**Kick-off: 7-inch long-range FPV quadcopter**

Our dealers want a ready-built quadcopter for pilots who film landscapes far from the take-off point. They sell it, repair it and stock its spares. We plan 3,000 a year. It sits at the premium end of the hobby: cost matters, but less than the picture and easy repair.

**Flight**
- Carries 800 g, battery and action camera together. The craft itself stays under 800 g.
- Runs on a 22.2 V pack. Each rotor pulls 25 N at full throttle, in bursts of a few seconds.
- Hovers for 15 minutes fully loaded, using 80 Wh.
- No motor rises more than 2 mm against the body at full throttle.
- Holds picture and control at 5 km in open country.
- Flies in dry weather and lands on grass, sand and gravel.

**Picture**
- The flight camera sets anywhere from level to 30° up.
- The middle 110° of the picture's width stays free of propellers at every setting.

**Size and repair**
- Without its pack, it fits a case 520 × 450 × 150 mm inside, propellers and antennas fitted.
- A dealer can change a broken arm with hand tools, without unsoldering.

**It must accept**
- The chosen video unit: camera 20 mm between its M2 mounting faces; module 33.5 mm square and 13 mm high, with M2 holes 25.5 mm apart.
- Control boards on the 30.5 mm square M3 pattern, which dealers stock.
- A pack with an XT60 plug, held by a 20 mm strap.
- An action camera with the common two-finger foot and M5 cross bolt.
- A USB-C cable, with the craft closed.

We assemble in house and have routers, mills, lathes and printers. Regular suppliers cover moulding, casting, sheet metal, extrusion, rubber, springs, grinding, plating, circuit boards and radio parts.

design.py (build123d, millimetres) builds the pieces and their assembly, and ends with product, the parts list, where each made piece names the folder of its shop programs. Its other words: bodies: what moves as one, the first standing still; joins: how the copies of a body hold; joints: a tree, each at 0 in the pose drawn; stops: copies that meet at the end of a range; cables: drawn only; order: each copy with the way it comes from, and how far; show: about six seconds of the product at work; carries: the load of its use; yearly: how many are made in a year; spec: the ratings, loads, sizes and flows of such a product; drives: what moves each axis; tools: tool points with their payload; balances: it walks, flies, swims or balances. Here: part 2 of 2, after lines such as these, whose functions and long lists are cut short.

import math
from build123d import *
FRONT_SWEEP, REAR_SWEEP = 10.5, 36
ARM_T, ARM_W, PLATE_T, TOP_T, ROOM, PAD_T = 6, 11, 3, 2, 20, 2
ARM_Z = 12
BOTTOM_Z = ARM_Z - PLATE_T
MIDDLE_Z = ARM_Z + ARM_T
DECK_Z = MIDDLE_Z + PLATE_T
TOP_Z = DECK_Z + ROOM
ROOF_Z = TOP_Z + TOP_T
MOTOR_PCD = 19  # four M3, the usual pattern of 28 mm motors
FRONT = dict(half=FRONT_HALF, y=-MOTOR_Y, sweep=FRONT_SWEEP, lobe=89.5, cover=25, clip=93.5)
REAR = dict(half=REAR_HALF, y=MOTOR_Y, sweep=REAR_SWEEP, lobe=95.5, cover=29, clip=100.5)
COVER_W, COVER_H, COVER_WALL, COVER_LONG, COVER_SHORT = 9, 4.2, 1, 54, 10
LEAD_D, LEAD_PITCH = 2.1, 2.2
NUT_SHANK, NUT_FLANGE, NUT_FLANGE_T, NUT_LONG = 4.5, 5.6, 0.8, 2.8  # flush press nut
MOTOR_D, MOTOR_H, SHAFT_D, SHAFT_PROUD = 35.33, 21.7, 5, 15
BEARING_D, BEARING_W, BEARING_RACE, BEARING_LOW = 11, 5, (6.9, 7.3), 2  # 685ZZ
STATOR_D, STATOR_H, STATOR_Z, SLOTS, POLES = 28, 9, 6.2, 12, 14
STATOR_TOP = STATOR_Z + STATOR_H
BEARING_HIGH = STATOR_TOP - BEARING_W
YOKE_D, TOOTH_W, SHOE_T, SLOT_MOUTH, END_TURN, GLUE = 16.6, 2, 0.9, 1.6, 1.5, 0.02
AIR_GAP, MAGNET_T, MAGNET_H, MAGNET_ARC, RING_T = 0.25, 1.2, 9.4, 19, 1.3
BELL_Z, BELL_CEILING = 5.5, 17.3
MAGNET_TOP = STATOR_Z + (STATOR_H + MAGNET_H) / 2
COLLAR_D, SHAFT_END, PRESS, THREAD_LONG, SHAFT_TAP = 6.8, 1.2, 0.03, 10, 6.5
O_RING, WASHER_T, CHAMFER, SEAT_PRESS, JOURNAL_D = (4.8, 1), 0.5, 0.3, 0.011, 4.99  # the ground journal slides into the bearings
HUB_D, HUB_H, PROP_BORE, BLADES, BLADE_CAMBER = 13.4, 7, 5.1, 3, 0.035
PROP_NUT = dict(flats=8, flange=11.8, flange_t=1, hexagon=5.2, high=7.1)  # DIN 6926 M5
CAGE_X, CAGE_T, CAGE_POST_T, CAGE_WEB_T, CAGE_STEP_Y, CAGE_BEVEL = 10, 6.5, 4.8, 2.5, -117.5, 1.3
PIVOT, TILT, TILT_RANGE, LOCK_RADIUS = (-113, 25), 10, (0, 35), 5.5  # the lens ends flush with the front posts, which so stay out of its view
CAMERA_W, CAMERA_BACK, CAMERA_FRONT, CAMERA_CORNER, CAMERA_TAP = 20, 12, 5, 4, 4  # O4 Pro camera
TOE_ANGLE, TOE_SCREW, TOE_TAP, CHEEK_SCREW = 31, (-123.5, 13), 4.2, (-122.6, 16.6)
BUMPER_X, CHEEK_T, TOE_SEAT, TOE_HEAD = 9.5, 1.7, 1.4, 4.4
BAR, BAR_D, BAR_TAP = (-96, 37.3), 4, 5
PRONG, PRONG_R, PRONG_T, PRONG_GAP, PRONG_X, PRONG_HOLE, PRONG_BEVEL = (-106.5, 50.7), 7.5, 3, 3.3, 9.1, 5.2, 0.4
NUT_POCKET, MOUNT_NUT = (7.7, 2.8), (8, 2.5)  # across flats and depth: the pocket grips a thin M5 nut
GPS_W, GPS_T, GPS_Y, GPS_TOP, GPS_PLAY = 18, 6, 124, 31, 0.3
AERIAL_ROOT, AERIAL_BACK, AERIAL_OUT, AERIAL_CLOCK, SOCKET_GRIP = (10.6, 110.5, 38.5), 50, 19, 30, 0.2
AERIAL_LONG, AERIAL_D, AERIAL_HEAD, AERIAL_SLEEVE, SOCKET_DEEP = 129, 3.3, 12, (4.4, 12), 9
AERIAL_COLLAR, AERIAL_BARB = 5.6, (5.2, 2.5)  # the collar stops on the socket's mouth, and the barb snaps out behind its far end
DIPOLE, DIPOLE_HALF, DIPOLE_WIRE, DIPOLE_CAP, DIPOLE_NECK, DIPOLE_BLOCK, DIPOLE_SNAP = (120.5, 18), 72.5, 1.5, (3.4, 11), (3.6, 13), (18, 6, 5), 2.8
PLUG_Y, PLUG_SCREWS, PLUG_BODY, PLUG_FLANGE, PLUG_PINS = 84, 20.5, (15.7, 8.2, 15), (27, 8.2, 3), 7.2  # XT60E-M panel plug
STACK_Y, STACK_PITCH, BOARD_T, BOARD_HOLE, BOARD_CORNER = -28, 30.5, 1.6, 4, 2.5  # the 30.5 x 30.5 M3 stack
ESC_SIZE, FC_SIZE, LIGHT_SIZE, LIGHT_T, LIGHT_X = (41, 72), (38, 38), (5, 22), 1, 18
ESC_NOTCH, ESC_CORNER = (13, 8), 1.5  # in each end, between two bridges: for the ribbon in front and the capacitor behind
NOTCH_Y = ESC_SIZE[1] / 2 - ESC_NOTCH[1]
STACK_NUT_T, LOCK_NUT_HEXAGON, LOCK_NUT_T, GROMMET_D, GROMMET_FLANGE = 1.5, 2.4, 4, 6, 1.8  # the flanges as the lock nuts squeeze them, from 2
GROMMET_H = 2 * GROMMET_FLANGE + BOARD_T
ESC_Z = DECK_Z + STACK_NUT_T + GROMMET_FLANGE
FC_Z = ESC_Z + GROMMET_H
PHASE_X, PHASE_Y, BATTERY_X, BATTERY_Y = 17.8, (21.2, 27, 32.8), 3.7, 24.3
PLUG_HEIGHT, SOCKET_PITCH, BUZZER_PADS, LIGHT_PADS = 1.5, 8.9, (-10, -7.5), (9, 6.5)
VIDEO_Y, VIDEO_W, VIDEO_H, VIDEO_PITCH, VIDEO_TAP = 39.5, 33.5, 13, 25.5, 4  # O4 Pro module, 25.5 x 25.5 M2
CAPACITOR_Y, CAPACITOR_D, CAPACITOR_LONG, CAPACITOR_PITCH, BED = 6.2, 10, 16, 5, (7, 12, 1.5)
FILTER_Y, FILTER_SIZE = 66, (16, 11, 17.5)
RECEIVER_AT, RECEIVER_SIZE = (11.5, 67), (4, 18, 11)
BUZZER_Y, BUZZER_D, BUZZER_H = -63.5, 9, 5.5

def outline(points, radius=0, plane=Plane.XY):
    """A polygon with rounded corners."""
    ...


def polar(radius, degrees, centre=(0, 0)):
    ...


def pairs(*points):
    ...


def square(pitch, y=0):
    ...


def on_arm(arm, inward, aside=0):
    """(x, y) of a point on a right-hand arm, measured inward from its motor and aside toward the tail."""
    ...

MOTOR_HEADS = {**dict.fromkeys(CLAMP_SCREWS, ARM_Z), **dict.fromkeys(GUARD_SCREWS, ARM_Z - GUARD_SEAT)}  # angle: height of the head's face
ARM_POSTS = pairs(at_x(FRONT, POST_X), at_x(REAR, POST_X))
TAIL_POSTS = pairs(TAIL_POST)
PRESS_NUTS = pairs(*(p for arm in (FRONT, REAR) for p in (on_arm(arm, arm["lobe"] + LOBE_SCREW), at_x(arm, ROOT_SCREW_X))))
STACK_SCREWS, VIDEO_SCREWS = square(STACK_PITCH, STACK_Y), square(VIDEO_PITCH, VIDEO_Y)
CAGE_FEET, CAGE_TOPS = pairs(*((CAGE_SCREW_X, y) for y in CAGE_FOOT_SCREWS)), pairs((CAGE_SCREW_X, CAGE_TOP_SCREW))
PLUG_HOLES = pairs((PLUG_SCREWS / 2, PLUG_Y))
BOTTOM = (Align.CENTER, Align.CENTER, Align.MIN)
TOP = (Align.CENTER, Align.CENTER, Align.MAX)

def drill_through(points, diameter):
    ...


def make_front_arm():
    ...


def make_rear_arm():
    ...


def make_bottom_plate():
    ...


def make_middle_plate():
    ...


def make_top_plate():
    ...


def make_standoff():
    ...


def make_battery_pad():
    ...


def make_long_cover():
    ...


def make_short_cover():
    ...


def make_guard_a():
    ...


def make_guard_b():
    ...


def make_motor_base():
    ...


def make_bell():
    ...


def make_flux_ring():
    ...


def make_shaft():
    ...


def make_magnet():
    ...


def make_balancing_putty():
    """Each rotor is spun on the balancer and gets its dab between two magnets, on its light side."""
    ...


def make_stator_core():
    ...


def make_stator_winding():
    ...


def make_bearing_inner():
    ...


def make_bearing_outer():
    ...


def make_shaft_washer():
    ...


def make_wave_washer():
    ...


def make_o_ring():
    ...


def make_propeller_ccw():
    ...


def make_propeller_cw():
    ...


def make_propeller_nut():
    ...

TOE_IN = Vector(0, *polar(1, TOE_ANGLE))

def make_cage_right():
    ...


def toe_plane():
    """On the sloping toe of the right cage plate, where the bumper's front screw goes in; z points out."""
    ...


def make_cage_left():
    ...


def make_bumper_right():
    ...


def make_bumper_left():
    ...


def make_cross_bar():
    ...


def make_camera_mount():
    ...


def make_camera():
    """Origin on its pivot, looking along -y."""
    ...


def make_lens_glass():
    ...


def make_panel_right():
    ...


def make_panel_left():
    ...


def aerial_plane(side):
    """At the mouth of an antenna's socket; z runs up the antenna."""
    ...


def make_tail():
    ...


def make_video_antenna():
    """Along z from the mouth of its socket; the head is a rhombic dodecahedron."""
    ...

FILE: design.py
def make_dipole():
    with BuildPart() as part:
        Box(*DIPOLE_BLOCK)
        Cylinder(DIPOLE_NECK[0] / 2, 2 * DIPOLE_NECK[1], rotation=(0, 90, 0))
        Cylinder(DIPOLE_WIRE / 2, 2 * DIPOLE_HALF - 2, rotation=(0, 90, 0))
        with Locations(*pairs((DIPOLE_HALF - DIPOLE_CAP[1] / 2, 0))):
            Cylinder(DIPOLE_CAP[0] / 2, DIPOLE_CAP[1], rotation=(0, 90, 0))
        fillet([e for e in part.edges().filter_by(GeomType.CIRCLE) if abs(e.radius - DIPOLE_CAP[0] / 2) < 0.01], 0.9)
    return part.part


def make_battery_plug():
    """Origin on the face of its flange; the pack's socket comes from above. XT60: the square side (+x) is plus, the chamfered side minus."""
    (w, d, h), proud = PLUG_BODY, TOP_T + 0.3
    with BuildPart() as part:
        with BuildSketch(Plane.XY.offset(proud)):
            RectangleRounded(w, d, 1.2)
        extrude(amount=-h)
        with BuildSketch():
            SlotOverall(*PLUG_FLANGE[:2])
        extrude(amount=-PLUG_FLANGE[2])
        a, b = w / 2 - 0.8, d / 2 - 0.8
        extrude(outline([(a, -b), (2 - a, -b), (-a, 2 - b), (-a, b - 2), (2 - a, b), (a, b)], plane=Plane.XY.offset(proud)), -8, mode=Mode.SUBTRACT)
        with Locations(*pairs((PLUG_SCREWS / 2, 0))):
            Hole(1.25, PLUG_FLANGE[2])
        with Locations(*pairs((PLUG_PINS / 2, 0))):
            Hole(1.75, h)
    return part.part


def make_plug_pin():
    """A split 3.5 mm contact with its solder cup."""
    with BuildPart() as part:
        with Locations((0, 0, TOP_T - 0.2)):
            Cylinder(1.75, PLUG_BODY[2] + 3.5, align=TOP)
        fillet(part.edges().sort_by(Axis.Z)[-1], 0.6)
        Box(0.6, 4, 8, mode=Mode.SUBTRACT)
    return part.part


# ================================================================ boards and bought electrics
def board_plan(size, corner, notch=None):
    with BuildSketch() as plan:
        Rectangle(*size)
        if notch:
            with GridLocations(0, size[1], 1, 2):
                Rectangle(notch[0], 2 * notch[1], mode=Mode.SUBTRACT)
        fillet(plan.vertices(), corner)
    return plan.sketch


def stack_board(plan):
    with BuildPart() as part:
        extrude(plan, BOARD_T)
        drill_through(square(STACK_PITCH), BOARD_HOLE)
    return part.part


def make_speed_controller():
    return stack_board(board_plan(ESC_SIZE, ESC_CORNER, ESC_NOTCH))


def make_flight_controller():
    return stack_board(board_plan(FC_SIZE, BOARD_CORNER))


def block(size, corner):
    with BuildPart() as part:
        with BuildSketch():
            RectangleRounded(*size[:2], corner)
        extrude(amount=size[2])
    return part.part


def make_light_board():
    return block((*LIGHT_SIZE, LIGHT_T), 1)


def make_grommet():
    with BuildPart() as part:
        r, waist, f = GROMMET_D / 2, BOARD_HOLE / 2, GROMMET_FLANGE
        revolve(outline([(1.5, 0), (r - 0.5, 0), (r, 0.5), (r, f), (waist, f), (waist, f + BOARD_T), (r, f + BOARD_T), (r, GROMMET_H - 0.5), (r - 0.5, GROMMET_H), (1.5, GROMMET_H)], plane=Plane.XZ), Axis.Z)
    return part.part


def make_video_module():
    with BuildPart() as part:
        with BuildSketch():
            RectangleRounded(VIDEO_W, VIDEO_W, 3)
        extrude(amount=VIDEO_H)
        with Locations((0, 0, VIDEO_H)):  # cooling fins
            with GridLocations(3, 0, 9, 1):
                Box(1.5, VIDEO_W, 2, mode=Mode.SUBTRACT)
        with Locations(*(Plane((x, y, 0), z_dir=(0, 0, -1)) for x, y in square(VIDEO_PITCH))):
            Hole(1, VIDEO_TAP)
    return part.part


def make_capacitor():
    with BuildPart() as part:
        Cylinder(CAPACITOR_D / 2, CAPACITOR_LONG, align=BOTTOM)
        fillet(part.edges().filter_by(GeomType.CIRCLE), 0.6)
    return part.part


def make_capacitor_bed():
    with BuildPart() as part:
        Box(*BED, align=BOTTOM)
        with Locations((0, 0, 0.5 + CAPACITOR_D / 2)):
            Cylinder(CAPACITOR_D / 2 + GLUE, CAPACITOR_LONG, rotation=(90, 0, 0), mode=Mode.SUBTRACT)
    return part.part


def make_spark_filter():
    return block(FILTER_SIZE, 2)


def make_receiver():
    return block(RECEIVER_SIZE, 0.8)


def make_satellite_receiver():
    return block((GPS_W, GPS_W, GPS_T), 0.5)


def make_buzzer():
    with BuildPart() as part:
        Cylinder(BUZZER_D / 2, BUZZER_H, align=BOTTOM)
        with Locations((0, 0, BUZZER_H)):
            Hole(1, 2)
    return part.part


# ================================================================ fasteners
def screw(d, length, head, key):
    """head: its profile (radius, z) from the rim up; key: across the socket's flats, and its depth."""
    with BuildPart() as part:
        with BuildSketch(Plane.XZ):
            with BuildLine():
                top = (0, head[-1][1])
                Polyline(head[-1], top, (0, -length), (0.38 * d, -length), (d / 2, 0.12 * d - length), (d / 2, 0), (head[0][0], 0), head[0])
                ThreePointArc(*head)
            make_face()
        revolve(axis=Axis.Z)
        with BuildSketch(Plane.XY.offset(top[1])):
            RegularPolygon(key[0] / 2, 6, major_radius=False)
        extrude(amount=-key[1], mode=Mode.SUBTRACT)
    return part.part


def make_button_m3(length):
    return screw(3, length, [(2.85, 0.25), (2.15, 1.15), (1.25, 1.65)], (2, 1))


def make_button_m25(length):
    return screw(2.5, length, [(2.35, 0.2), (1.8, 0.95), (1, 1.4)], (1.5, 0.9))


def make_cap_m2(length):
    return screw(2, length, [(1.9, 1.8), (1.84, 1.94), (1.7, 2)], (1.5, 1.1))


def hexagon_nut(d, flats, high):
    with BuildPart() as part:
        with BuildSketch():
            RegularPolygon(flats / 2, 6, major_radius=False, rotation=30)
        extrude(amount=high)
        land, corner, bevel = flats / 2 - 0.05, 0.6 * flats, 0.06 * flats
        revolve(outline([(d / 2, 0), (land, 0), (corner, bevel), (corner, high - bevel), (land, high), (d / 2, high)], plane=Plane.XZ), Axis.Z, mode=Mode.INTERSECT)
    return part.part


def make_stack_nut():
    return hexagon_nut(3, 5.5, STACK_NUT_T)


def make_mount_nut():
    return hexagon_nut(5, *MOUNT_NUT)


def make_lock_nut():
    hexagon = hexagon_nut(3, 5.5, LOCK_NUT_HEXAGON)
    with BuildPart() as part:
        add(hexagon)
        revolve(outline([(1.5, LOCK_NUT_HEXAGON), (2.6, LOCK_NUT_HEXAGON), (2.6, LOCK_NUT_T - 0.4), (2.2, LOCK_NUT_T), (1.5, LOCK_NUT_T)], plane=Plane.XZ), Axis.Z)
    return part.part


def make_press_nut():
    with BuildPart() as part:
        Cylinder(NUT_FLANGE / 2, NUT_FLANGE_T, align=TOP)
        Cylinder(NUT_SHANK / 2 + 0.02, NUT_LONG, align=TOP)
        Hole(1.5)
    return part.part


# ================================================================ places
# name, arm, side, the way its tip points, whether the arm lies turned over
ROTORS = [("front left", FRONT, -1, 180 + FRONT_SWEEP, False), ("front right", FRONT, 1, -FRONT_SWEEP, True),
          ("rear left", REAR, -1, 180 - REAR_SWEEP, True), ("rear right", REAR, 1, REAR_SWEEP, False)]
TIPS = [Pos(side * arm["half"], arm["y"]) * Rot(0, 0, way) for _, arm, side, way, _ in ROTORS]
ARMS = [tip * (Pos(0, 0, MIDDLE_Z) * Rot(180, 0, 0) if flipped else Pos(0, 0, ARM_Z)) for tip, (*_, flipped) in zip(TIPS, ROTORS)]
MOTORS = [tip * Pos(0, 0, MIDDLE_Z) for tip in TIPS]
BELLS = [Pos(side * arm["half"], arm["y"], MIDDLE_Z) * Rot(0, 0, 90 + side * 90) for _, arm, side, *_ in ROTORS]
BELL_CLOCK = [10, 142, 24, 146]
CAMERA = Pos(0, *PIVOT) * Rot(-TILT, 0, 0)
DOWN = Rot(180, 0, 0)
OUTWARD = {side: Rot(0, side * 90, 0) for side in (-1, 1)}
SIDES = (-1, 1)


def toe_place(side):
    plane = toe_plane().offset(TOE_SEAT)
    return Plane((side * plane.origin.X, plane.origin.Y, plane.origin.Z), x_dir=(1, 0, 0), z_dir=plane.z_dir).location


if __name__ == "__main__":
    front_arm, rear_arm, guard_a, guard_b = make_front_arm(), make_rear_arm(), make_guard_a(), make_guard_b()
    long_cover, short_cover, standoff, press_nut = make_long_cover(), make_short_cover(), make_standoff(), make_press_nut()
    base, bell, flux_ring, shaft, magnet, putty = make_motor_base(), make_bell(), make_flux_ring(), make_shaft(), make_magnet(), make_balancing_putty()
    core, winding, inner, outer = make_stator_core(), make_stator_winding(), make_bearing_inner(), make_bearing_outer()
    washer, o_ring, cw, ccw, propeller_nut = make_shaft_washer(), make_o_ring(), make_propeller_cw(), make_propeller_ccw(), make_propeller_nut()
    m3x6, m3x8, m3x10, m3x12, m3x20 = (make_button_m3(length) for length in (6, 8, 10, 12, 20))
    m2x5, m2x6, m2x10, m25x5, wave_washer = make_cap_m2(5), make_cap_m2(6), make_cap_m2(10), make_button_m25(5), make_wave_washer()
    nut, lock_nut, grommet, light, antenna, pin = make_stack_nut(), make_lock_nut(), make_grommet(), make_light_board(), make_video_antenna(), make_plug_pin()
    assembly = Compound(children=[
        Pos(0, 0, MIDDLE_Z) * make_middle_plate(),  # Middle plate-1
        Pos(0, 0, BOTTOM_Z) * make_bottom_plate(),  # Bottom plate-1
        Pos(0, 0, TOP_Z) * make_top_plate(),  # Top plate-1
        Pos(0, 0, ROOF_Z) * make_battery_pad(),  # Battery pad-1
        *[place * front_arm for place in ARMS[:2]],  # Front arm
        *[place * rear_arm for place in ARMS[2:]],  # Rear arm
        *[Pos(x, y, DECK_Z) * press_nut for x, y in PRESS_NUTS],  # Press nut
        *[Pos(x, y, BOTTOM_Z) * DOWN * m3x12 for x, y in PRESS_NUTS],  # Arm screw
        *[Pos(x, y, DECK_Z) * standoff for x, y in ARM_POSTS + TAIL_POSTS],  # Standoff
        *[Pos(x, y, BOTTOM_Z) * DOWN * m3x20 for x, y in ARM_POSTS],  # Standoff screw
        *[Pos(x, y, MIDDLE_Z) * DOWN * m3x8 for x, y in TAIL_POSTS],  # Tail screw
        *[Pos(x, y, ROOF_Z) * m3x8 for x, y in ARM_POSTS + TAIL_POSTS],  # Top screw
        *[Pos(x, y, ROOF_Z) * m3x6 for x, y in CAGE_TOPS],  # Nose screw
        *[TIPS[k] * guard_a for k in (0, 3)],  # Guard A
        *[TIPS[k] * guard_b for k in (1, 2)],  # Guard B
        *[tip * Pos(*polar(MOTOR_PCD / 2, -angle if flipped else angle), head) * DOWN * m3x10 for tip, (*_, flipped) in zip(TIPS, ROTORS) for angle, head in MOTOR_HEADS.items()],  # Motor screw
        *[motor * Pos(-rotor[1]["cover"] - COVER_LONG, 0) * long_cover for motor, rotor in zip(MOTORS, ROTORS)],  # Long cover
        *[motor * Pos(-rotor[1]["clip"] - COVER_SHORT, 0, PLATE_T) * short_cover for motor, rotor in zip(MOTORS, ROTORS)],  # Short cover
        *[motor * base for motor in MOTORS],  # Motor base
        *[motor * core for motor in MOTORS],  # Stator core
        *[motor * winding for motor in MOTORS],  # Stator winding
        *[motor * Pos(0, 0, z) * outer for motor in MOTORS for z in (BEARING_LOW, BEARING_HIGH)],  # Bearing outer ring
        *[place * Pos(0, 0, z) * inner for place in BELLS for z in (BEARING_LOW, BEARING_HIGH)],  # Bearing inner ring
        *[place * Rot(0, 0, clock) * bell for place, clock in zip(BELLS, BELL_CLOCK)],  # Bell
        *[place * Pos(0, 0, BELL_Z) * flux_ring for place in BELLS],  # Flux ring
        *[place * Rot(0, 0, clock + 360 * k / POLES) * Pos(0, 0, MAGNET_TOP - MAGNET_H) * magnet for place, clock in zip(BELLS, BELL_CLOCK) for k in range(POLES)],  # Magnet
        *[place * Rot(0, 0, clock + 180 / POLES) * Pos(0, 0, MAGNET_TOP - MAGNET_H) * putty for place, clock in zip(BELLS, BELL_CLOCK)],  # Balancing putty
        *[place * shaft for place in BELLS],  # Shaft
        *[place * Pos(0, 0, (SHAFT_END + BEARING_LOW) / 2) * o_ring for place in BELLS],  # Preload ring
        *[place * Pos(0, 0, SHAFT_END - WASHER_T) * washer for place in BELLS],  # Shaft washer
        *[place * Pos(0, 0, SHAFT_END - WASHER_T) * DOWN * m3x6 for place in BELLS],  # Shaft screw
        *[BELLS[k] * Pos(0, 0, MOTOR_H) * cw for k in (0, 3)],  # Propeller CW
        *[BELLS[k] * Pos(0, 0, MOTOR_H) * ccw for k in (1, 2)],  # Propeller CCW
        *[place * Pos(0, 0, MOTOR_H + HUB_H) * propeller_nut for place in BELLS],  # Propeller nut
        Pos() * make_cage_left(),  # Cage plate left-1
        Pos() * make_cage_right(),  # Cage plate right-1
        *[Pos(x, y, BOTTOM_Z) * DOWN * m3x8 for x, y in CAGE_FEET],  # Cage screw
        Pos() * make_bumper_left(),  # Bumper left-1
        Pos() * make_bumper_right(),  # Bumper right-1
        *[Pos(side * (CAGE_X + CAGE_POST_T + CHEEK_T), *CHEEK_SCREW) * OUTWARD[side] * m2x5 for side in SIDES],  # Cheek screw
        *[toe_place(side) * m2x5 for side in SIDES],  # Toe screw
        Pos() * make_camera_mount(),  # Camera mount-1
        Pos(NUT_POCKET[1] - PRONG_X, *PRONG) * OUTWARD[-1] * make_mount_nut(),  # Mount nut-1
        Pos(-CAGE_X, *BAR) * OUTWARD[1] * make_cross_bar(),  # Cross bar-1
        *[Pos(side * (CAGE_X + CAGE_T), *BAR) * OUTWARD[side] * m2x10 for side in SIDES],  # Bar screw
        CAMERA * make_camera(),  # Camera-1
        CAMERA * make_lens_glass(),  # Lens glass-1
        *[CAMERA * Pos(side * (CAGE_X + CAGE_WEB_T), y) * OUTWARD[side] * wave_washer for side in SIDES for y in (0, LOCK_RADIUS)],  # Wave washer
        *[CAMERA * Pos(side * (CAGE_X + CAGE_WEB_T + WASHER_T), y) * OUTWARD[side] * m2x6 for side in SIDES for y in (0, LOCK_RADIUS)],  # Camera screw
        Pos() * make_panel_left(),  # Side panel left-1
        Pos() * make_panel_right(),  # Side panel right-1
        Pos() * make_tail(),  # Tail housing-1
        *[aerial_plane(side).location * Rot(0, 0, -side * AERIAL_CLOCK) * antenna for side in SIDES],  # Video antenna
        Pos(0, *DIPOLE) * make_dipole(),  # Dipole-1
        Pos(0, GPS_Y, GPS_TOP - GPS_T) * make_satellite_receiver(),  # Satellite receiver-1
        Pos(0, PLUG_Y, TOP_Z) * make_battery_plug(),  # Battery plug-1
        *[Pos(side * PLUG_PINS / 2, PLUG_Y, TOP_Z) * pin for side in SIDES],  # Plug pin
        *[Pos(x, y, ROOF_Z) * m25x5 for x, y in PLUG_HOLES],  # Plug screw
        *[Pos(x, y, MIDDLE_Z) * DOWN * m3x20 for x, y in STACK_SCREWS],  # Stack screw
        *[Pos(x, y, DECK_Z) * nut for x, y in STACK_SCREWS],  # Stack lower nut
        *[Pos(x, y, z - GROMMET_FLANGE) * grommet for z in (ESC_Z, FC_Z) for x, y in STACK_SCREWS],  # Grommet
        *[Pos(x, y, FC_Z + BOARD_T + GROMMET_FLANGE) * lock_nut for x, y in STACK_SCREWS],  # Stack upper nut
        Pos(0, STACK_Y, ESC_Z) * make_speed_controller(),  # Speed controller-1
        Pos(0, STACK_Y, FC_Z) * make_flight_controller(),  # Flight controller-1
        *[Pos(side * LIGHT_X, STACK_Y, DECK_Z) * light for side in SIDES],  # Light board
        Pos(0, VIDEO_Y, DECK_Z) * make_video_module(),  # Video module-1
        *[Pos(x, y, MIDDLE_Z) * DOWN * m2x6 for x, y in VIDEO_SCREWS],  # Video screw
        Pos(0, CAPACITOR_Y, DECK_Z + 0.5 + CAPACITOR_D / 2) * Rot(-90, 0, 0) * make_capacitor(),  # Capacitor-1
        Pos(0, CAPACITOR_Y + CAPACITOR_LONG / 2, DECK_Z) * make_capacitor_bed(),  # Capacitor bed-1
        Pos(0, FILTER_Y, TOP_Z - FILTER_SIZE[2]) * make_spark_filter(),  # Spark filter-1
        Pos(*RECEIVER_AT, DECK_Z) * make_receiver(),  # Receiver-1
        Pos(0, BUZZER_Y, DECK_Z) * make_buzzer(),  # Buzzer-1
    ])

# ================================================================ product
CARBON = dict(material="carbon fibre", finish="#38383a plastic")
RED = dict(material="TPU", finish="#e3141c plastic")
ANODISED = dict(material="aluminium 7075-T6", finish="#2e2e30 anodised")
BRIGHT = dict(finish="stainless steel")
SMOKED = dict(material="PC", finish="#303033 translucent plastic")
PROPELLER = dict(material="PC", finish="#4a4a4c plastic")
STATOR = "wound stator 2809, 12 slots, 1250 KV, 24 V 50 A, three 18 AWG leads"
CAMERA_UNIT = "FPV camera of the DJI O4 Pro air unit, 1/1.3 inch, 155 degrees"
PLUG = "XT60E-M battery connector, the 22.2 V DC supply inlet, 60 A"


def thread(d, pitch, start, end, male=False):
    return {"male": male, "d": d, "pitch": pitch, "from": list(start), "to": list(end)}


def copies(name, *numbers):
    return [f"{name}-{k}" for k in numbers]


def span(name, first, count):
    return copies(name, *range(first, first + count))


pieces = {
    "Middle plate": {"folder": "middle_plate", **CARBON},
    "Bottom plate": {"folder": "bottom_plate", **CARBON},
    "Top plate": {"folder": "top_plate", **CARBON, "finish": "#58585a plastic"},
    "Front arm": {"folder": "front_arm", **CARBON},
    "Rear arm": {"folder": "rear_arm", **CARBON},
    "Battery pad": {"folder": "battery_pad", "material": "rubber", "finish": "black rubber"},
    "Standoff": {"folder": "standoff", "material": "aluminium 6061-T6", "finish": ANODISED["finish"]},
    "Cross bar": {"folder": "cross_bar", "material": "aluminium 6061-T6", "finish": ANODISED["finish"]},
    "Guard A": {"folder": "guard_a", **RED},
    "Guard B": {"folder": "guard_b", **RED},
    "Long cover": {"folder": "long_cover", "material": "ABS", "finish": "#2a2a2c plastic"},
    "Short cover": {"folder": "short_cover", "material": "ABS", "finish": "#2a2a2c plastic"},
    "Motor base": {"folder": "motor_base", **ANODISED},
    "Bell": {"folder": "bell", **ANODISED},
    "Flux ring": {"folder": "flux_ring", "material": "mild steel S235", "finish": "zinc steel"},
    "Shaft": {"folder": "shaft", "material": "stainless steel 420", "finish": "stainless steel"},
    "Propeller CW": {"folder": "propeller_cw", **PROPELLER},
    "Propeller CCW": {"folder": "propeller_ccw", **PROPELLER},
    "Cage plate left": {"folder": "cage_left", **ANODISED},
    "Cage plate right": {"folder": "cage_right", **ANODISED},
    "Bumper left": {"folder": "bumper_left", **RED},
    "Bumper right": {"folder": "bumper_right", **RED},
    "Camera mount": {"folder": "camera_mount", **RED},
    "Side panel left": {"folder": "panel_left", **SMOKED},
    "Side panel right": {"folder": "panel_right", **SMOKED},
    "Tail housing": {"folder": "tail", "material": "TPU", "finish": "#2a2a2c plastic"},
    "Speed controller": {"folder": "speed_controller", "material": "FR4", "finish": "blue"},
    "Flight controller": {"folder": "flight_controller", "material": "FR4", "finish": "blue"},
    "Light board": {"folder": "light_board", "material": "FR4", "finish": "black"},
    "Stator core": {"bought": STATOR, "material": "electrical steel", "finish": "dark green paint", "grams": 16},
    "Stator winding": {"bought": STATOR, "material": "copper", "finish": "copper", "grams": 14},
    "Magnet": {"bought": "arc magnet N52H, 9.4 x 1.2, 19 degrees, nickel plated", "material": "neodymium", "finish": "nickel", "grams": 0.42},
    "Balancing putty": {"bought": "epoxy balancing putty, one dab", "material": "epoxy", "finish": "blue plastic", "grams": 0.01},
    "Bearing outer ring": {"bought": "BEARING 685"},
    "Bearing inner ring": {"bought": "BEARING 685"},
    "Preload ring": {"bought": "ORING 4.8x1"},  # stretched 4% on the shaft, and squeezed from 1 to 0.8 between washer and bearing
    "Shaft washer": {"bought": "ISO7089 M3"},
    **{name: {"bought": "ISO7380 M3x6", **BRIGHT} for name in ("Shaft screw", "Nose screw")},
    "Propeller nut": {"bought": "flanged nylon-insert lock nut M5, DIN 6926", "material": "steel", "finish": "zinc steel", "grams": 1.9, "threads": [thread(5, 0.8, (0, 0, 0), (0, 0, PROP_NUT["high"]))]},
    "Press nut": {"bought": "knurled flush press nut M3", "material": "stainless steel", "finish": "stainless steel", "grams": 0.25, "threads": [thread(3, 0.5, (0, 0, 0), (0, 0, -NUT_LONG))]},
    "Arm screw": {"bought": "ISO7380 M3x12", **BRIGHT},
    "Motor screw": {"bought": "ISO7380 M3x10", **BRIGHT},
    **{name: {"bought": "ISO7380 M3x20", **BRIGHT} for name in ("Standoff screw", "Stack screw")},
    **{name: {"bought": "ISO7380 M3x8", **BRIGHT} for name in ("Tail screw", "Top screw", "Cage screw")},
    **{name: {"bought": "ISO4762 M2x5", **BRIGHT} for name in ("Cheek screw", "Toe screw")},
    "Bar screw": {"bought": "ISO4762 M2x10", **BRIGHT},
    **{name: {"bought": "ISO4762 M2x6", **BRIGHT} for name in ("Video screw", "Camera screw")},
    "Wave washer": {"bought": "DIN137 M2"},  # drawn as its screw presses it flat
    "Plug screw": {"bought": "ISO7380 M2.5x5", **BRIGHT},
    "Stack lower nut": {"bought": "ISO4035 M3"},
    "Mount nut": {"bought": "ISO4035 M5", "finish": "stainless steel"},
    "Stack upper nut": {"bought": "ISO10511 M3"},
    "Grommet": {"bought": "silicone damping grommet M3, for a 4 mm hole", "material": "silicone", "finish": "blue rubber", "grams": 0.14},
    "Camera": {"bought": CAMERA_UNIT, "material": "aluminium", "finish": "#242426 plastic", "grams": 16,
               "threads": [thread(2, 0.4, (side * CAMERA_W / 2, y, 0), (side * (CAMERA_W / 2 - CAMERA_TAP), y, 0)) for side in SIDES for y in (0, LOCK_RADIUS)]},

    "Lens glass": {"bought": CAMERA_UNIT, "material": "glass", "finish": "#101418 plastic", "grams": 0.1},
    "Video module": {"bought": "DJI O4 Pro video transmission module, 7.4 to 26.4 V", "material": "aluminium", "finish": "grey anodised", "grams": 16,
                     "threads": [thread(2, 0.4, (x, y, 0), (x, y, VIDEO_TAP)) for x, y in square(VIDEO_PITCH)]},
    "Video antenna": {"bought": "5.8 GHz video antenna, 140 long, with barbed sleeve and coaxial lead", "material": "plastic", "finish": "#2a2a2c plastic", "grams": 7},
    "Dipole": {"bought": "868/915 MHz T dipole antenna with coaxial lead", "material": "plastic", "finish": "black plastic", "grams": 3.5},
    "Receiver": {"bought": "Crossfire nano control receiver, 5 V, in shrink sleeve", "material": "plastic", "finish": "black plastic", "grams": 1.8},
    "Satellite receiver": {"bought": "M10 satellite receiver 18 x 18 with ceramic patch, 5 V", "material": "ceramic", "finish": "#b9a58c plastic", "grams": 5},
    "Battery plug": {"bought": PLUG, "material": "PA6", "finish": "black plastic", "grams": 3,  # its two threads are nuts set in the flange
                     "threads": [thread(2.5, 0.45, (x, 0, 0), (x, 0, -PLUG_FLANGE[2])) for x, _ in PLUG_HOLES]},
    "Plug pin": {"bought": PLUG, "material": "brass", "finish": "gold", "grams": 1.3},
    "Spark filter": {"bought": "anti-spark filter module, 6S 200 A peak, in shrink sleeve", "material": "plastic", "finish": "black plastic", "grams": 9},
    "Capacitor": {"bought": "low-ESR electrolytic capacitor 470 uF 35 V, 10 x 16", "material": "aluminium", "finish": "black plastic", "grams": 2.2},
    "Capacitor bed": {"bought": "potting adhesive, one bead", "material": "polyurethane", "finish": "white plastic", "grams": 0.1},
    "Buzzer": {"bought": "active buzzer 5 V 30 mA, 9 x 5.5", "material": "plastic", "finish": "black plastic", "grams": 0.8},
}

UP, BELOW = [0, 0, 1], [0, 0, -1]
PROPELLERS = ["Propeller CW-1", "Propeller CCW-1", "Propeller CCW-2", "Propeller CW-2"]
GUARDS = ["Guard A-1", "Guard B-1", "Guard B-2", "Guard A-2"]
ARM_COPIES = ["Front arm-1", "Front arm-2", "Rear arm-1", "Rear arm-2"]
SPIN = [-1, 1, 1, -1]


def put(names, way, travel=30):
    return {"put": [names] if isinstance(names, str) else names, "from": list(way), "travel": travel}


bodies = {"frame": ["Middle plate-1"], "camera": ["Camera-1", "Lens glass-1", *span("Camera screw", 1, 4), *span("Wave washer", 1, 4)]}
joints, drives, motor_steps = [], [], []
joins = [*([nut, "Middle plate-1", "press"] for nut in span("Press nut", 1, 8)),
         *([part, "Middle plate-1", "glue"] for part in (*span("Short cover", 1, 4), *span("Light board", 1, 2), "Capacitor bed-1", "Receiver-1", "Buzzer-1")),
         *([part, "Tail housing-1", "snap"] for part in span("Video antenna", 1, 2)), ["Satellite receiver-1", "Tail housing-1", "glue"],
         ["Dipole-1", "Tail housing-1", "snap"], ["Capacitor-1", "Capacitor bed-1", "glue"], ["Battery pad-1", "Top plate-1", "glue"],
         ["Spark filter-1", "Top plate-1", "glue"], ["Mount nut-1", "Camera mount-1", "press"]]
for k, (name, arm, side, *_) in enumerate(ROTORS, 1):
    magnets, inners, outers = span("Magnet", POLES * (k - 1) + 1, POLES), span("Bearing inner ring", 2 * k - 1, 2), span("Bearing outer ring", 2 * k - 1, 2)
    bodies[f"{name} rotor"] = [*(f"{piece}-{k}" for piece in ("Bell", "Flux ring", "Balancing putty", "Shaft", "Preload ring", "Shaft washer", "Shaft screw", "Propeller nut")), PROPELLERS[k - 1], *magnets, *inners]
    joints.append({"name": name, "type": "hinge", "on": "frame", "moves": f"{name} rotor", "at": [side * arm["half"], arm["y"], MIDDLE_Z + STATOR_TOP], "axis": UP})
    drives.append({"joint": name, "by": [f"Stator core-{k}", f"Flux ring-{k}"], "rated": 0.2, "peak": 0.38, "speed": 27750 * 6})
    joins += [[f"Flux ring-{k}", f"Bell-{k}", "glue"], [f"Shaft-{k}", f"Bell-{k}", "press"], [f"Stator core-{k}", f"Motor base-{k}", "glue"], [f"Long cover-{k}", ARM_COPIES[k - 1], "glue"],
              *([part, f"Flux ring-{k}", "glue"] for part in (*magnets, f"Balancing putty-{k}")), *([race, f"Motor base-{k}", "press"] for race in outers)]
    motor_steps += [
        {"group": f"rotor {k}", "steps": [{"put": [f"Bell-{k}"]}, put(f"Shaft-{k}", BELOW, 40), put(f"Flux ring-{k}", BELOW), put(magnets, BELOW), put(f"Balancing putty-{k}", BELOW)]},
        {"group": f"motor {k}", "steps": [{"put": [f"Motor base-{k}"]}, put([outers[0], inners[0]], BELOW), put([outers[1], inners[1]], UP), put([f"Stator core-{k}", f"Stator winding-{k}"], UP),
                                          put(f"@rotor {k}", UP), put(f"Preload ring-{k}", BELOW), put(f"Shaft washer-{k}", BELOW), put(f"Shaft screw-{k}", BELOW)]},
        put(f"@motor {k}", UP)]
joints.append({"name": "camera tilt", "type": "hinge", "on": "frame", "moves": "camera", "at": [0, *PIVOT], "axis": [-1, 0, 0],
               "range": [end - TILT for end in TILT_RANGE], "holds_by": ["Camera-1", "Cage plate right-1"]})

LEFT, RIGHT = [-1, 0, 0], [1, 0, 0]
order = [
    {"put": ["Middle plate-1"]},
    put(span("Press nut", 1, 8), UP), put(span("Stack screw", 1, 4), BELOW), put(span("Stack lower nut", 1, 4), UP),
    put("Video module-1", UP), put(span("Video screw", 1, 4), BELOW),
    *(put(arm, BELOW) for arm in ARM_COPIES), put("Bottom plate-1", BELOW), put(span("Arm screw", 1, 8), BELOW),
    put(span("Standoff", 1, 6), UP), put(span("Standoff screw", 1, 4), BELOW), put(span("Tail screw", 1, 2), BELOW),
    put(GUARDS, BELOW), *motor_steps, put(span("Motor screw", 1, 16), BELOW),
    put(span("Long cover", 1, 4), UP), put(span("Short cover", 1, 4), UP),
    put([*span("Light board", 1, 2), "Buzzer-1", "Capacitor bed-1", "Receiver-1"], UP), put("Capacitor-1", UP),
    {"group": "speed controller", "steps": [{"put": ["Speed controller-1"]}, put(span("Grommet", 1, 4), UP, 10)]}, put("@speed controller", UP),
    {"group": "flight controller", "steps": [{"put": ["Flight controller-1"]}, put(span("Grommet", 5, 4), UP, 10)]}, put("@flight controller", UP),
    put(span("Stack upper nut", 1, 4), UP),
    {"group": "mount", "steps": [{"put": ["Camera mount-1"]}, put("Mount nut-1", LEFT)]},
    {"group": "nose", "steps": [
        {"put": ["Cage plate left-1"]}, put("Cross bar-1", RIGHT), put("Bar screw-1", LEFT), put("@mount", RIGHT), put(["Camera-1", "Lens glass-1"], RIGHT),
        put("Cage plate right-1", RIGHT), put("Bar screw-2", RIGHT),
        *(put(span(piece, first, 2), way) for first, way in ((1, LEFT), (3, RIGHT)) for piece in ("Wave washer", "Camera screw")),
        put("Bumper left-1", LEFT), put("Bumper right-1", RIGHT), put("Cheek screw-1", LEFT), put("Cheek screw-2", RIGHT), put(span("Toe screw", 1, 2), -TOE_IN)]},
    put("@nose", UP), put(span("Cage screw", 1, 4), BELOW),
    {"group": "tail", "steps": [{"put": ["Tail housing-1"]}, put("Satellite receiver-1", BELOW), put("Dipole-1", BELOW),
                                *(put(f"Video antenna-{k}", aerial_plane(side).z_dir) for k, side in enumerate(SIDES, 1))]},
    put("@tail", UP), put(["Side panel left-1", "Side panel right-1"], UP, 40),
    # Plug and filter are soldered together in the open and ride on the lid; the pair to the speed controller has the slack to lift it off and lay it aside
    {"group": "lid", "steps": [{"put": ["Top plate-1"]}, put(["Battery plug-1", *span("Plug pin", 1, 2)], BELOW), put(span("Plug screw", 1, 2), UP), put("Spark filter-1", BELOW)]},
    put("@lid", UP, 20), put([*span("Top screw", 1, 6), *span("Nose screw", 1, 2)], UP), put("Battery pad-1", UP),
    put(PROPELLERS, UP), put(span("Propeller nut", 1, 4), UP)]


def cable(d, finish, *points, side=1, first="frame"):
    """Each point is (x, y, z), or ((x, y, z), direction); side -1 mirrors the run."""
    spots = [Vector(p[0] if len(p) == 2 else p) for p in points]
    ways = [Vector(p[1]) if len(p) == 2 else (spots[min(k + 1, len(spots) - 1)] - spots[k]).normalized() + (spots[k] - spots[max(k - 1, 0)] if k else spots[1] - spots[0]).normalized()
            if k < len(spots) - 1 else spots[k] - spots[k - 1] for k, p in enumerate(points)]
    listed = lambda v: [round(side * v.X, 2), round(v.Y, 2), round(v.Z, 2)]
    return {"d": d, "finish": finish, "through": [["frame" if k else first, listed(p), listed(w.normalized())] for k, (p, w) in enumerate(zip(spots, ways))]}


ESC_TOP, FC_TOP, AFT, FORWARD = ESC_Z + BOARD_T, FC_Z + BOARD_T, (0, 1, 0), (0, -1, 0)
FC_FRONT, FC_REAR, VIDEO_FRONT, VIDEO_REAR = STACK_Y - FC_SIZE[1] / 2, STACK_Y + FC_SIZE[1] / 2, VIDEO_Y - VIDEO_W / 2, VIDEO_Y + VIDEO_W / 2


def motor_lead(arm, k, side):
    """From the winding, along the arm under both covers, through the side panel's arch, to its pad; the outer lead has the nearest one."""
    way = 1 if arm is REAR else -1
    aside = (1 - k) * LEAD_PITCH * way
    inward = (*(Vector(on_arm(arm, 1)) - Vector(on_arm(arm, 0))),)
    along = lambda u, z, dip=0: ((*on_arm(arm, u, aside), MIDDLE_Z + z), (*inward[:2], dip))
    low = (COVER_H - COVER_WALL) / 2
    run = [along(9.6, 4.8, -1.1), along(16.3, 1.6), along(arm["cover"], low), along(arm["cover"] + COVER_LONG, low), along(arm["clip"], PLATE_T + low), along(arm["clip"] + COVER_SHORT, PLATE_T + low)]
    inside = {1: [[((19.3, 17.9, 24.4), (-0.45, -0.85, 0.25)), ((15.2, 4, 29), (-0.1, -1, 0.1))], [((20.6, 16, 25.6), (-0.45, -0.85, 0.4)), ((PHASE_X, 6, 29.3), (0, -1, 0))], [((22.2, 14.1, 24.9), (-0.5, -0.8, 0.45))]],
              -1: [[((20, -72.2, 24.8), (-0.7, 0.65, 0.35)), ((15.2, -60, 29), (-0.1, 1, 0.1))], [((21.2, -70, 25.5), (-0.7, 0.6, 0.45)), ((PHASE_X, -61.8, 29.3), (0, 1, 0))], [((22.6, -68.2, 24.9), (-0.75, 0.5, 0.45))]]}
    landing = [(0.4, -way, -0.3), (0, -way, -0.55), (-0.15, -way, -0.2)]
    return cable(LEAD_D, "black rubber", *run, *inside[way][k], ((PHASE_X, STACK_Y + way * PHASE_Y[k], ESC_TOP + LEAD_D / 2), landing[k]), side=side)


def coax(side):
    socket = aerial_plane(1)
    end = ((*socket.offset(-SOCKET_DEEP - AERIAL_BARB[1]).origin,), (*socket.z_dir,))
    return cable(1.2, "black rubber", ((14.8, VIDEO_REAR, 28), AFT), ((14.8, 74, 27.5), AFT), (9.5, 83.5, 27), (5.3, 88.5, 26.5), ((4.3, 94.5, 26.4), (0.1, 1, 0.1)), end, side=side)


def light_wire(y, colour, side):
    """A loop on the deck, long enough to lift the speed controller off its screws."""
    return cable(0.8, colour, ((LIGHT_X, STACK_Y + y, DECK_Z + LIGHT_T + 0.4), (-1, 0, 0)), ((12, STACK_Y + y, DECK_Z + 0.5), (-1, 0, 0)), ((13.5 - y, STACK_Y, DECK_Z + 0.5), FORWARD),
                 ((12, STACK_Y - y, DECK_Z + 0.5), (1, 0, 0)), ((LIGHT_X, STACK_Y - y, ESC_Z), (0.6, 0, 1)), side=side)


# Rails: VBAT, 22.2 V (25.2 full) from the 6S pack: XT60 -> spark filter -> 12 AWG pair -> speed controller, with the capacitor and two clamp diodes across its pads.
#   Each motor: one bridge of six 40 V, 1 milliohm switches on the speed controller -> three 18 AWG leads; position from back-EMF, no brake, no encoder.
#   On the speed controller: a 65 V converter to 10 V for the four gate drivers, a converter from that to 3.3 V for their processors, four shunts for the pack's current.
#   Light boards: VBAT, 9 mA each, on two wires from the speed controller.
#   Ribbon: VBAT 1 A, ground, four throttle lines, current signal and telemetry, between speed controller and flight controller.
#   12 V 1 A from a 60 V converter on the flight controller: the video module, with a serial port, on the only 6-way socket; it feeds the camera and both video antennas.
#   5 V 1 A from a 65 V converter there, or from USB, each through a diode: receiver 0.1 A and satellite receiver 0.05 A (a 4-way socket with a serial port each), buzzer 0.03 A (switched low side).
#   3.3 V 0.2 A from its regulator: processor, gyro, barometer, log memory.
#   Stop: the radio's arming switch, through the receiver; the craft has no stop button.
#   The pack and its strap are the pilot's and are left out. As on all such craft there is no fuse: the flight controller watches current and voltage, and brings the draw back to 60 A after a few seconds.
# The ribbon, the harnesses and the coaxial leads have several conductors, each drawn as one cable without its plugs
cables = [
    *(motor_lead(arm, k, side) for _, arm, side, *_ in ROTORS for k in range(3)),
    *(lead for side, colour in ((1, "red rubber"), (-1, "black rubber")) for lead in (
        cable(3.6, colour, ((PLUG_PINS / 2, PLUG_Y - 1.7, 26.2), FORWARD), ((PLUG_PINS / 2, FILTER_Y + FILTER_SIZE[1] / 2, 26.2), FORWARD), side=side),
        cable(3.6, colour, ((BATTERY_X, FILTER_Y - FILTER_SIZE[1] / 2, 38.2), (0.3, -1, 0)), ((14.5, 39, 38.2), FORWARD), ((4.2, 15, 37.5), (-0.2, -1, -0.15)),
              ((BATTERY_X, STACK_Y + BATTERY_Y, ESC_TOP + 1.4), (0, -1, -0.8)), side=side),
        cable(0.8, colour, ((CAPACITOR_PITCH / 2, CAPACITOR_Y, DECK_Z + 0.5 + CAPACITOR_D / 2), (-0.15, -1, 0.8)), ((1.6, 2.2, 28.2), (-0.2, -1, 0)),
              ((1, STACK_Y + BATTERY_Y + 2, ESC_TOP + 0.4), (-0.1, -1, -0.8)), side=side))),
    cable(1, "white plastic", ((0, STACK_Y - NOTCH_Y + 0.6, ESC_TOP + PLUG_HEIGHT), FORWARD), ((0, -59.4, 31.7), UP), ((0, -55.4, 35.6), AFT), ((0, FC_FRONT + 0.6, FC_TOP + PLUG_HEIGHT), AFT)),
    cable(2.2, "black rubber", ((*(CAMERA * Pos(-3, CAMERA_BACK, 4)).position,), (0, 1, -0.2)), (-4, -84, 25.5), (-8, -64, 34), ((-10.6, -47, 35.9), AFT), ((-10.6, -9, 35.9), AFT), ((-10.3, 8, 31.5), (0.1, 1, -0.2)),
          ((-9.8, VIDEO_FRONT, 30), AFT), first="camera"),
    cable(2.2, "grey plastic", ((0, FC_REAR - 0.6, FC_TOP + PLUG_HEIGHT), AFT), ((0, VIDEO_FRONT, 32.8), AFT)),
    cable(1.8, "grey plastic", ((SOCKET_PITCH, FC_REAR - 0.6, FC_TOP + PLUG_HEIGHT), AFT), ((8.9, 20, 35), AFT), ((10, 54, 35.1), (0.1, 1, 0)), ((RECEIVER_AT[0], 66, DECK_Z + RECEIVER_SIZE[2]), (0, 1, -0.6))),
    cable(1.8, "grey plastic", ((-SOCKET_PITCH, FC_REAR - 0.6, FC_TOP + PLUG_HEIGHT), AFT), ((-7.8, 2, 33), AFT), ((-8.9, 20, 35), AFT), ((-10.5, 56, 35.1), AFT), (-10.3, 76, 26), (-5.3, 88, 22.9),
          ((-3, 98, 23), AFT), ((-3, GPS_Y - GPS_W / 2, 26.3), AFT)),
    coax(-1), coax(1),
    cable(1.2, "black rubber", ((RECEIVER_AT[0], RECEIVER_AT[1] + RECEIVER_SIZE[1] / 2, 23.5), AFT), (5.3, 88, 22.8), ((3, 98, 22.8), AFT), ((3, 106, 22.6), AFT), ((3, DIPOLE[0] - DIPOLE_BLOCK[1] / 2, DIPOLE[1]), AFT)),
    *(cable(0.8, colour, ((x, FC_FRONT + 1.8, FC_TOP + 0.4), FORWARD), ((x + 1.5, -57, 31.5), (0.3, -1, -0.2)), ((x + 7, BUZZER_Y - 2, DECK_Z + BUZZER_H), (0.3, -0.3, -1))) for x, colour in zip(BUZZER_PADS, ("red rubber", "black rubber"))),
    *(light_wire(y, colour, side) for y, colour in zip(LIGHT_PADS, ("red rubber", "black rubber")) for side in SIDES)]


def spun(turns, *faster):
    """Every rotor so many turns on, in its own sense; those named by number a further turn."""
    return {name: sense * 360 * (turns + (k in faster)) for k, ((name, *_), sense) in enumerate(zip(ROTORS, SPIN))}


product = {
    "name": "7-inch long-range FPV quadcopter",
    "yearly": 3000,
    "pieces": pieces,
    "bodies": bodies,
    "joins": joins,
    "joints": joints,
    "stops": [{"joint": "camera tilt", "at": end - TILT, "between": ["Camera screw-4", "Cage plate right-1"]} for end in TILT_RANGE],
    "drives": drives,
    "tools": [{"on": "Battery pad-1", "at": [0, 0, ROOF_Z + PAD_T], "payload_kg": 0.8}],
    "balances": True,
    "cables": cables,
    "order": order,
    "carries": [{"on": ["Battery pad-1"], "newtons": 8.5}],
    "show": [{"move": {"camera tilt": -TILT}, "seconds": 0.6}, {"move": {"camera tilt": TILT_RANGE[1] - TILT}, "seconds": 0.9}, {"light": True, "seconds": 0.3},
             {"move": spun(1), "seconds": 1.2}, {"move": spun(4), "seconds": 1.5, "steady": True}, {"move": spun(7, 2, 3), "seconds": 1.5, "steady": True}],
    "spec": {"grams": 745, "volts": 22.2,  # full throttle lifts each motor by 25 N and presses the pack on its pad by 55 N
             "loads": [*({"on": base, "newtons": 25, "way": UP} for base in span("Motor base", 1, 4)), {"on": "Battery pad-1", "newtons": 55, "way": BELOW}]},
}
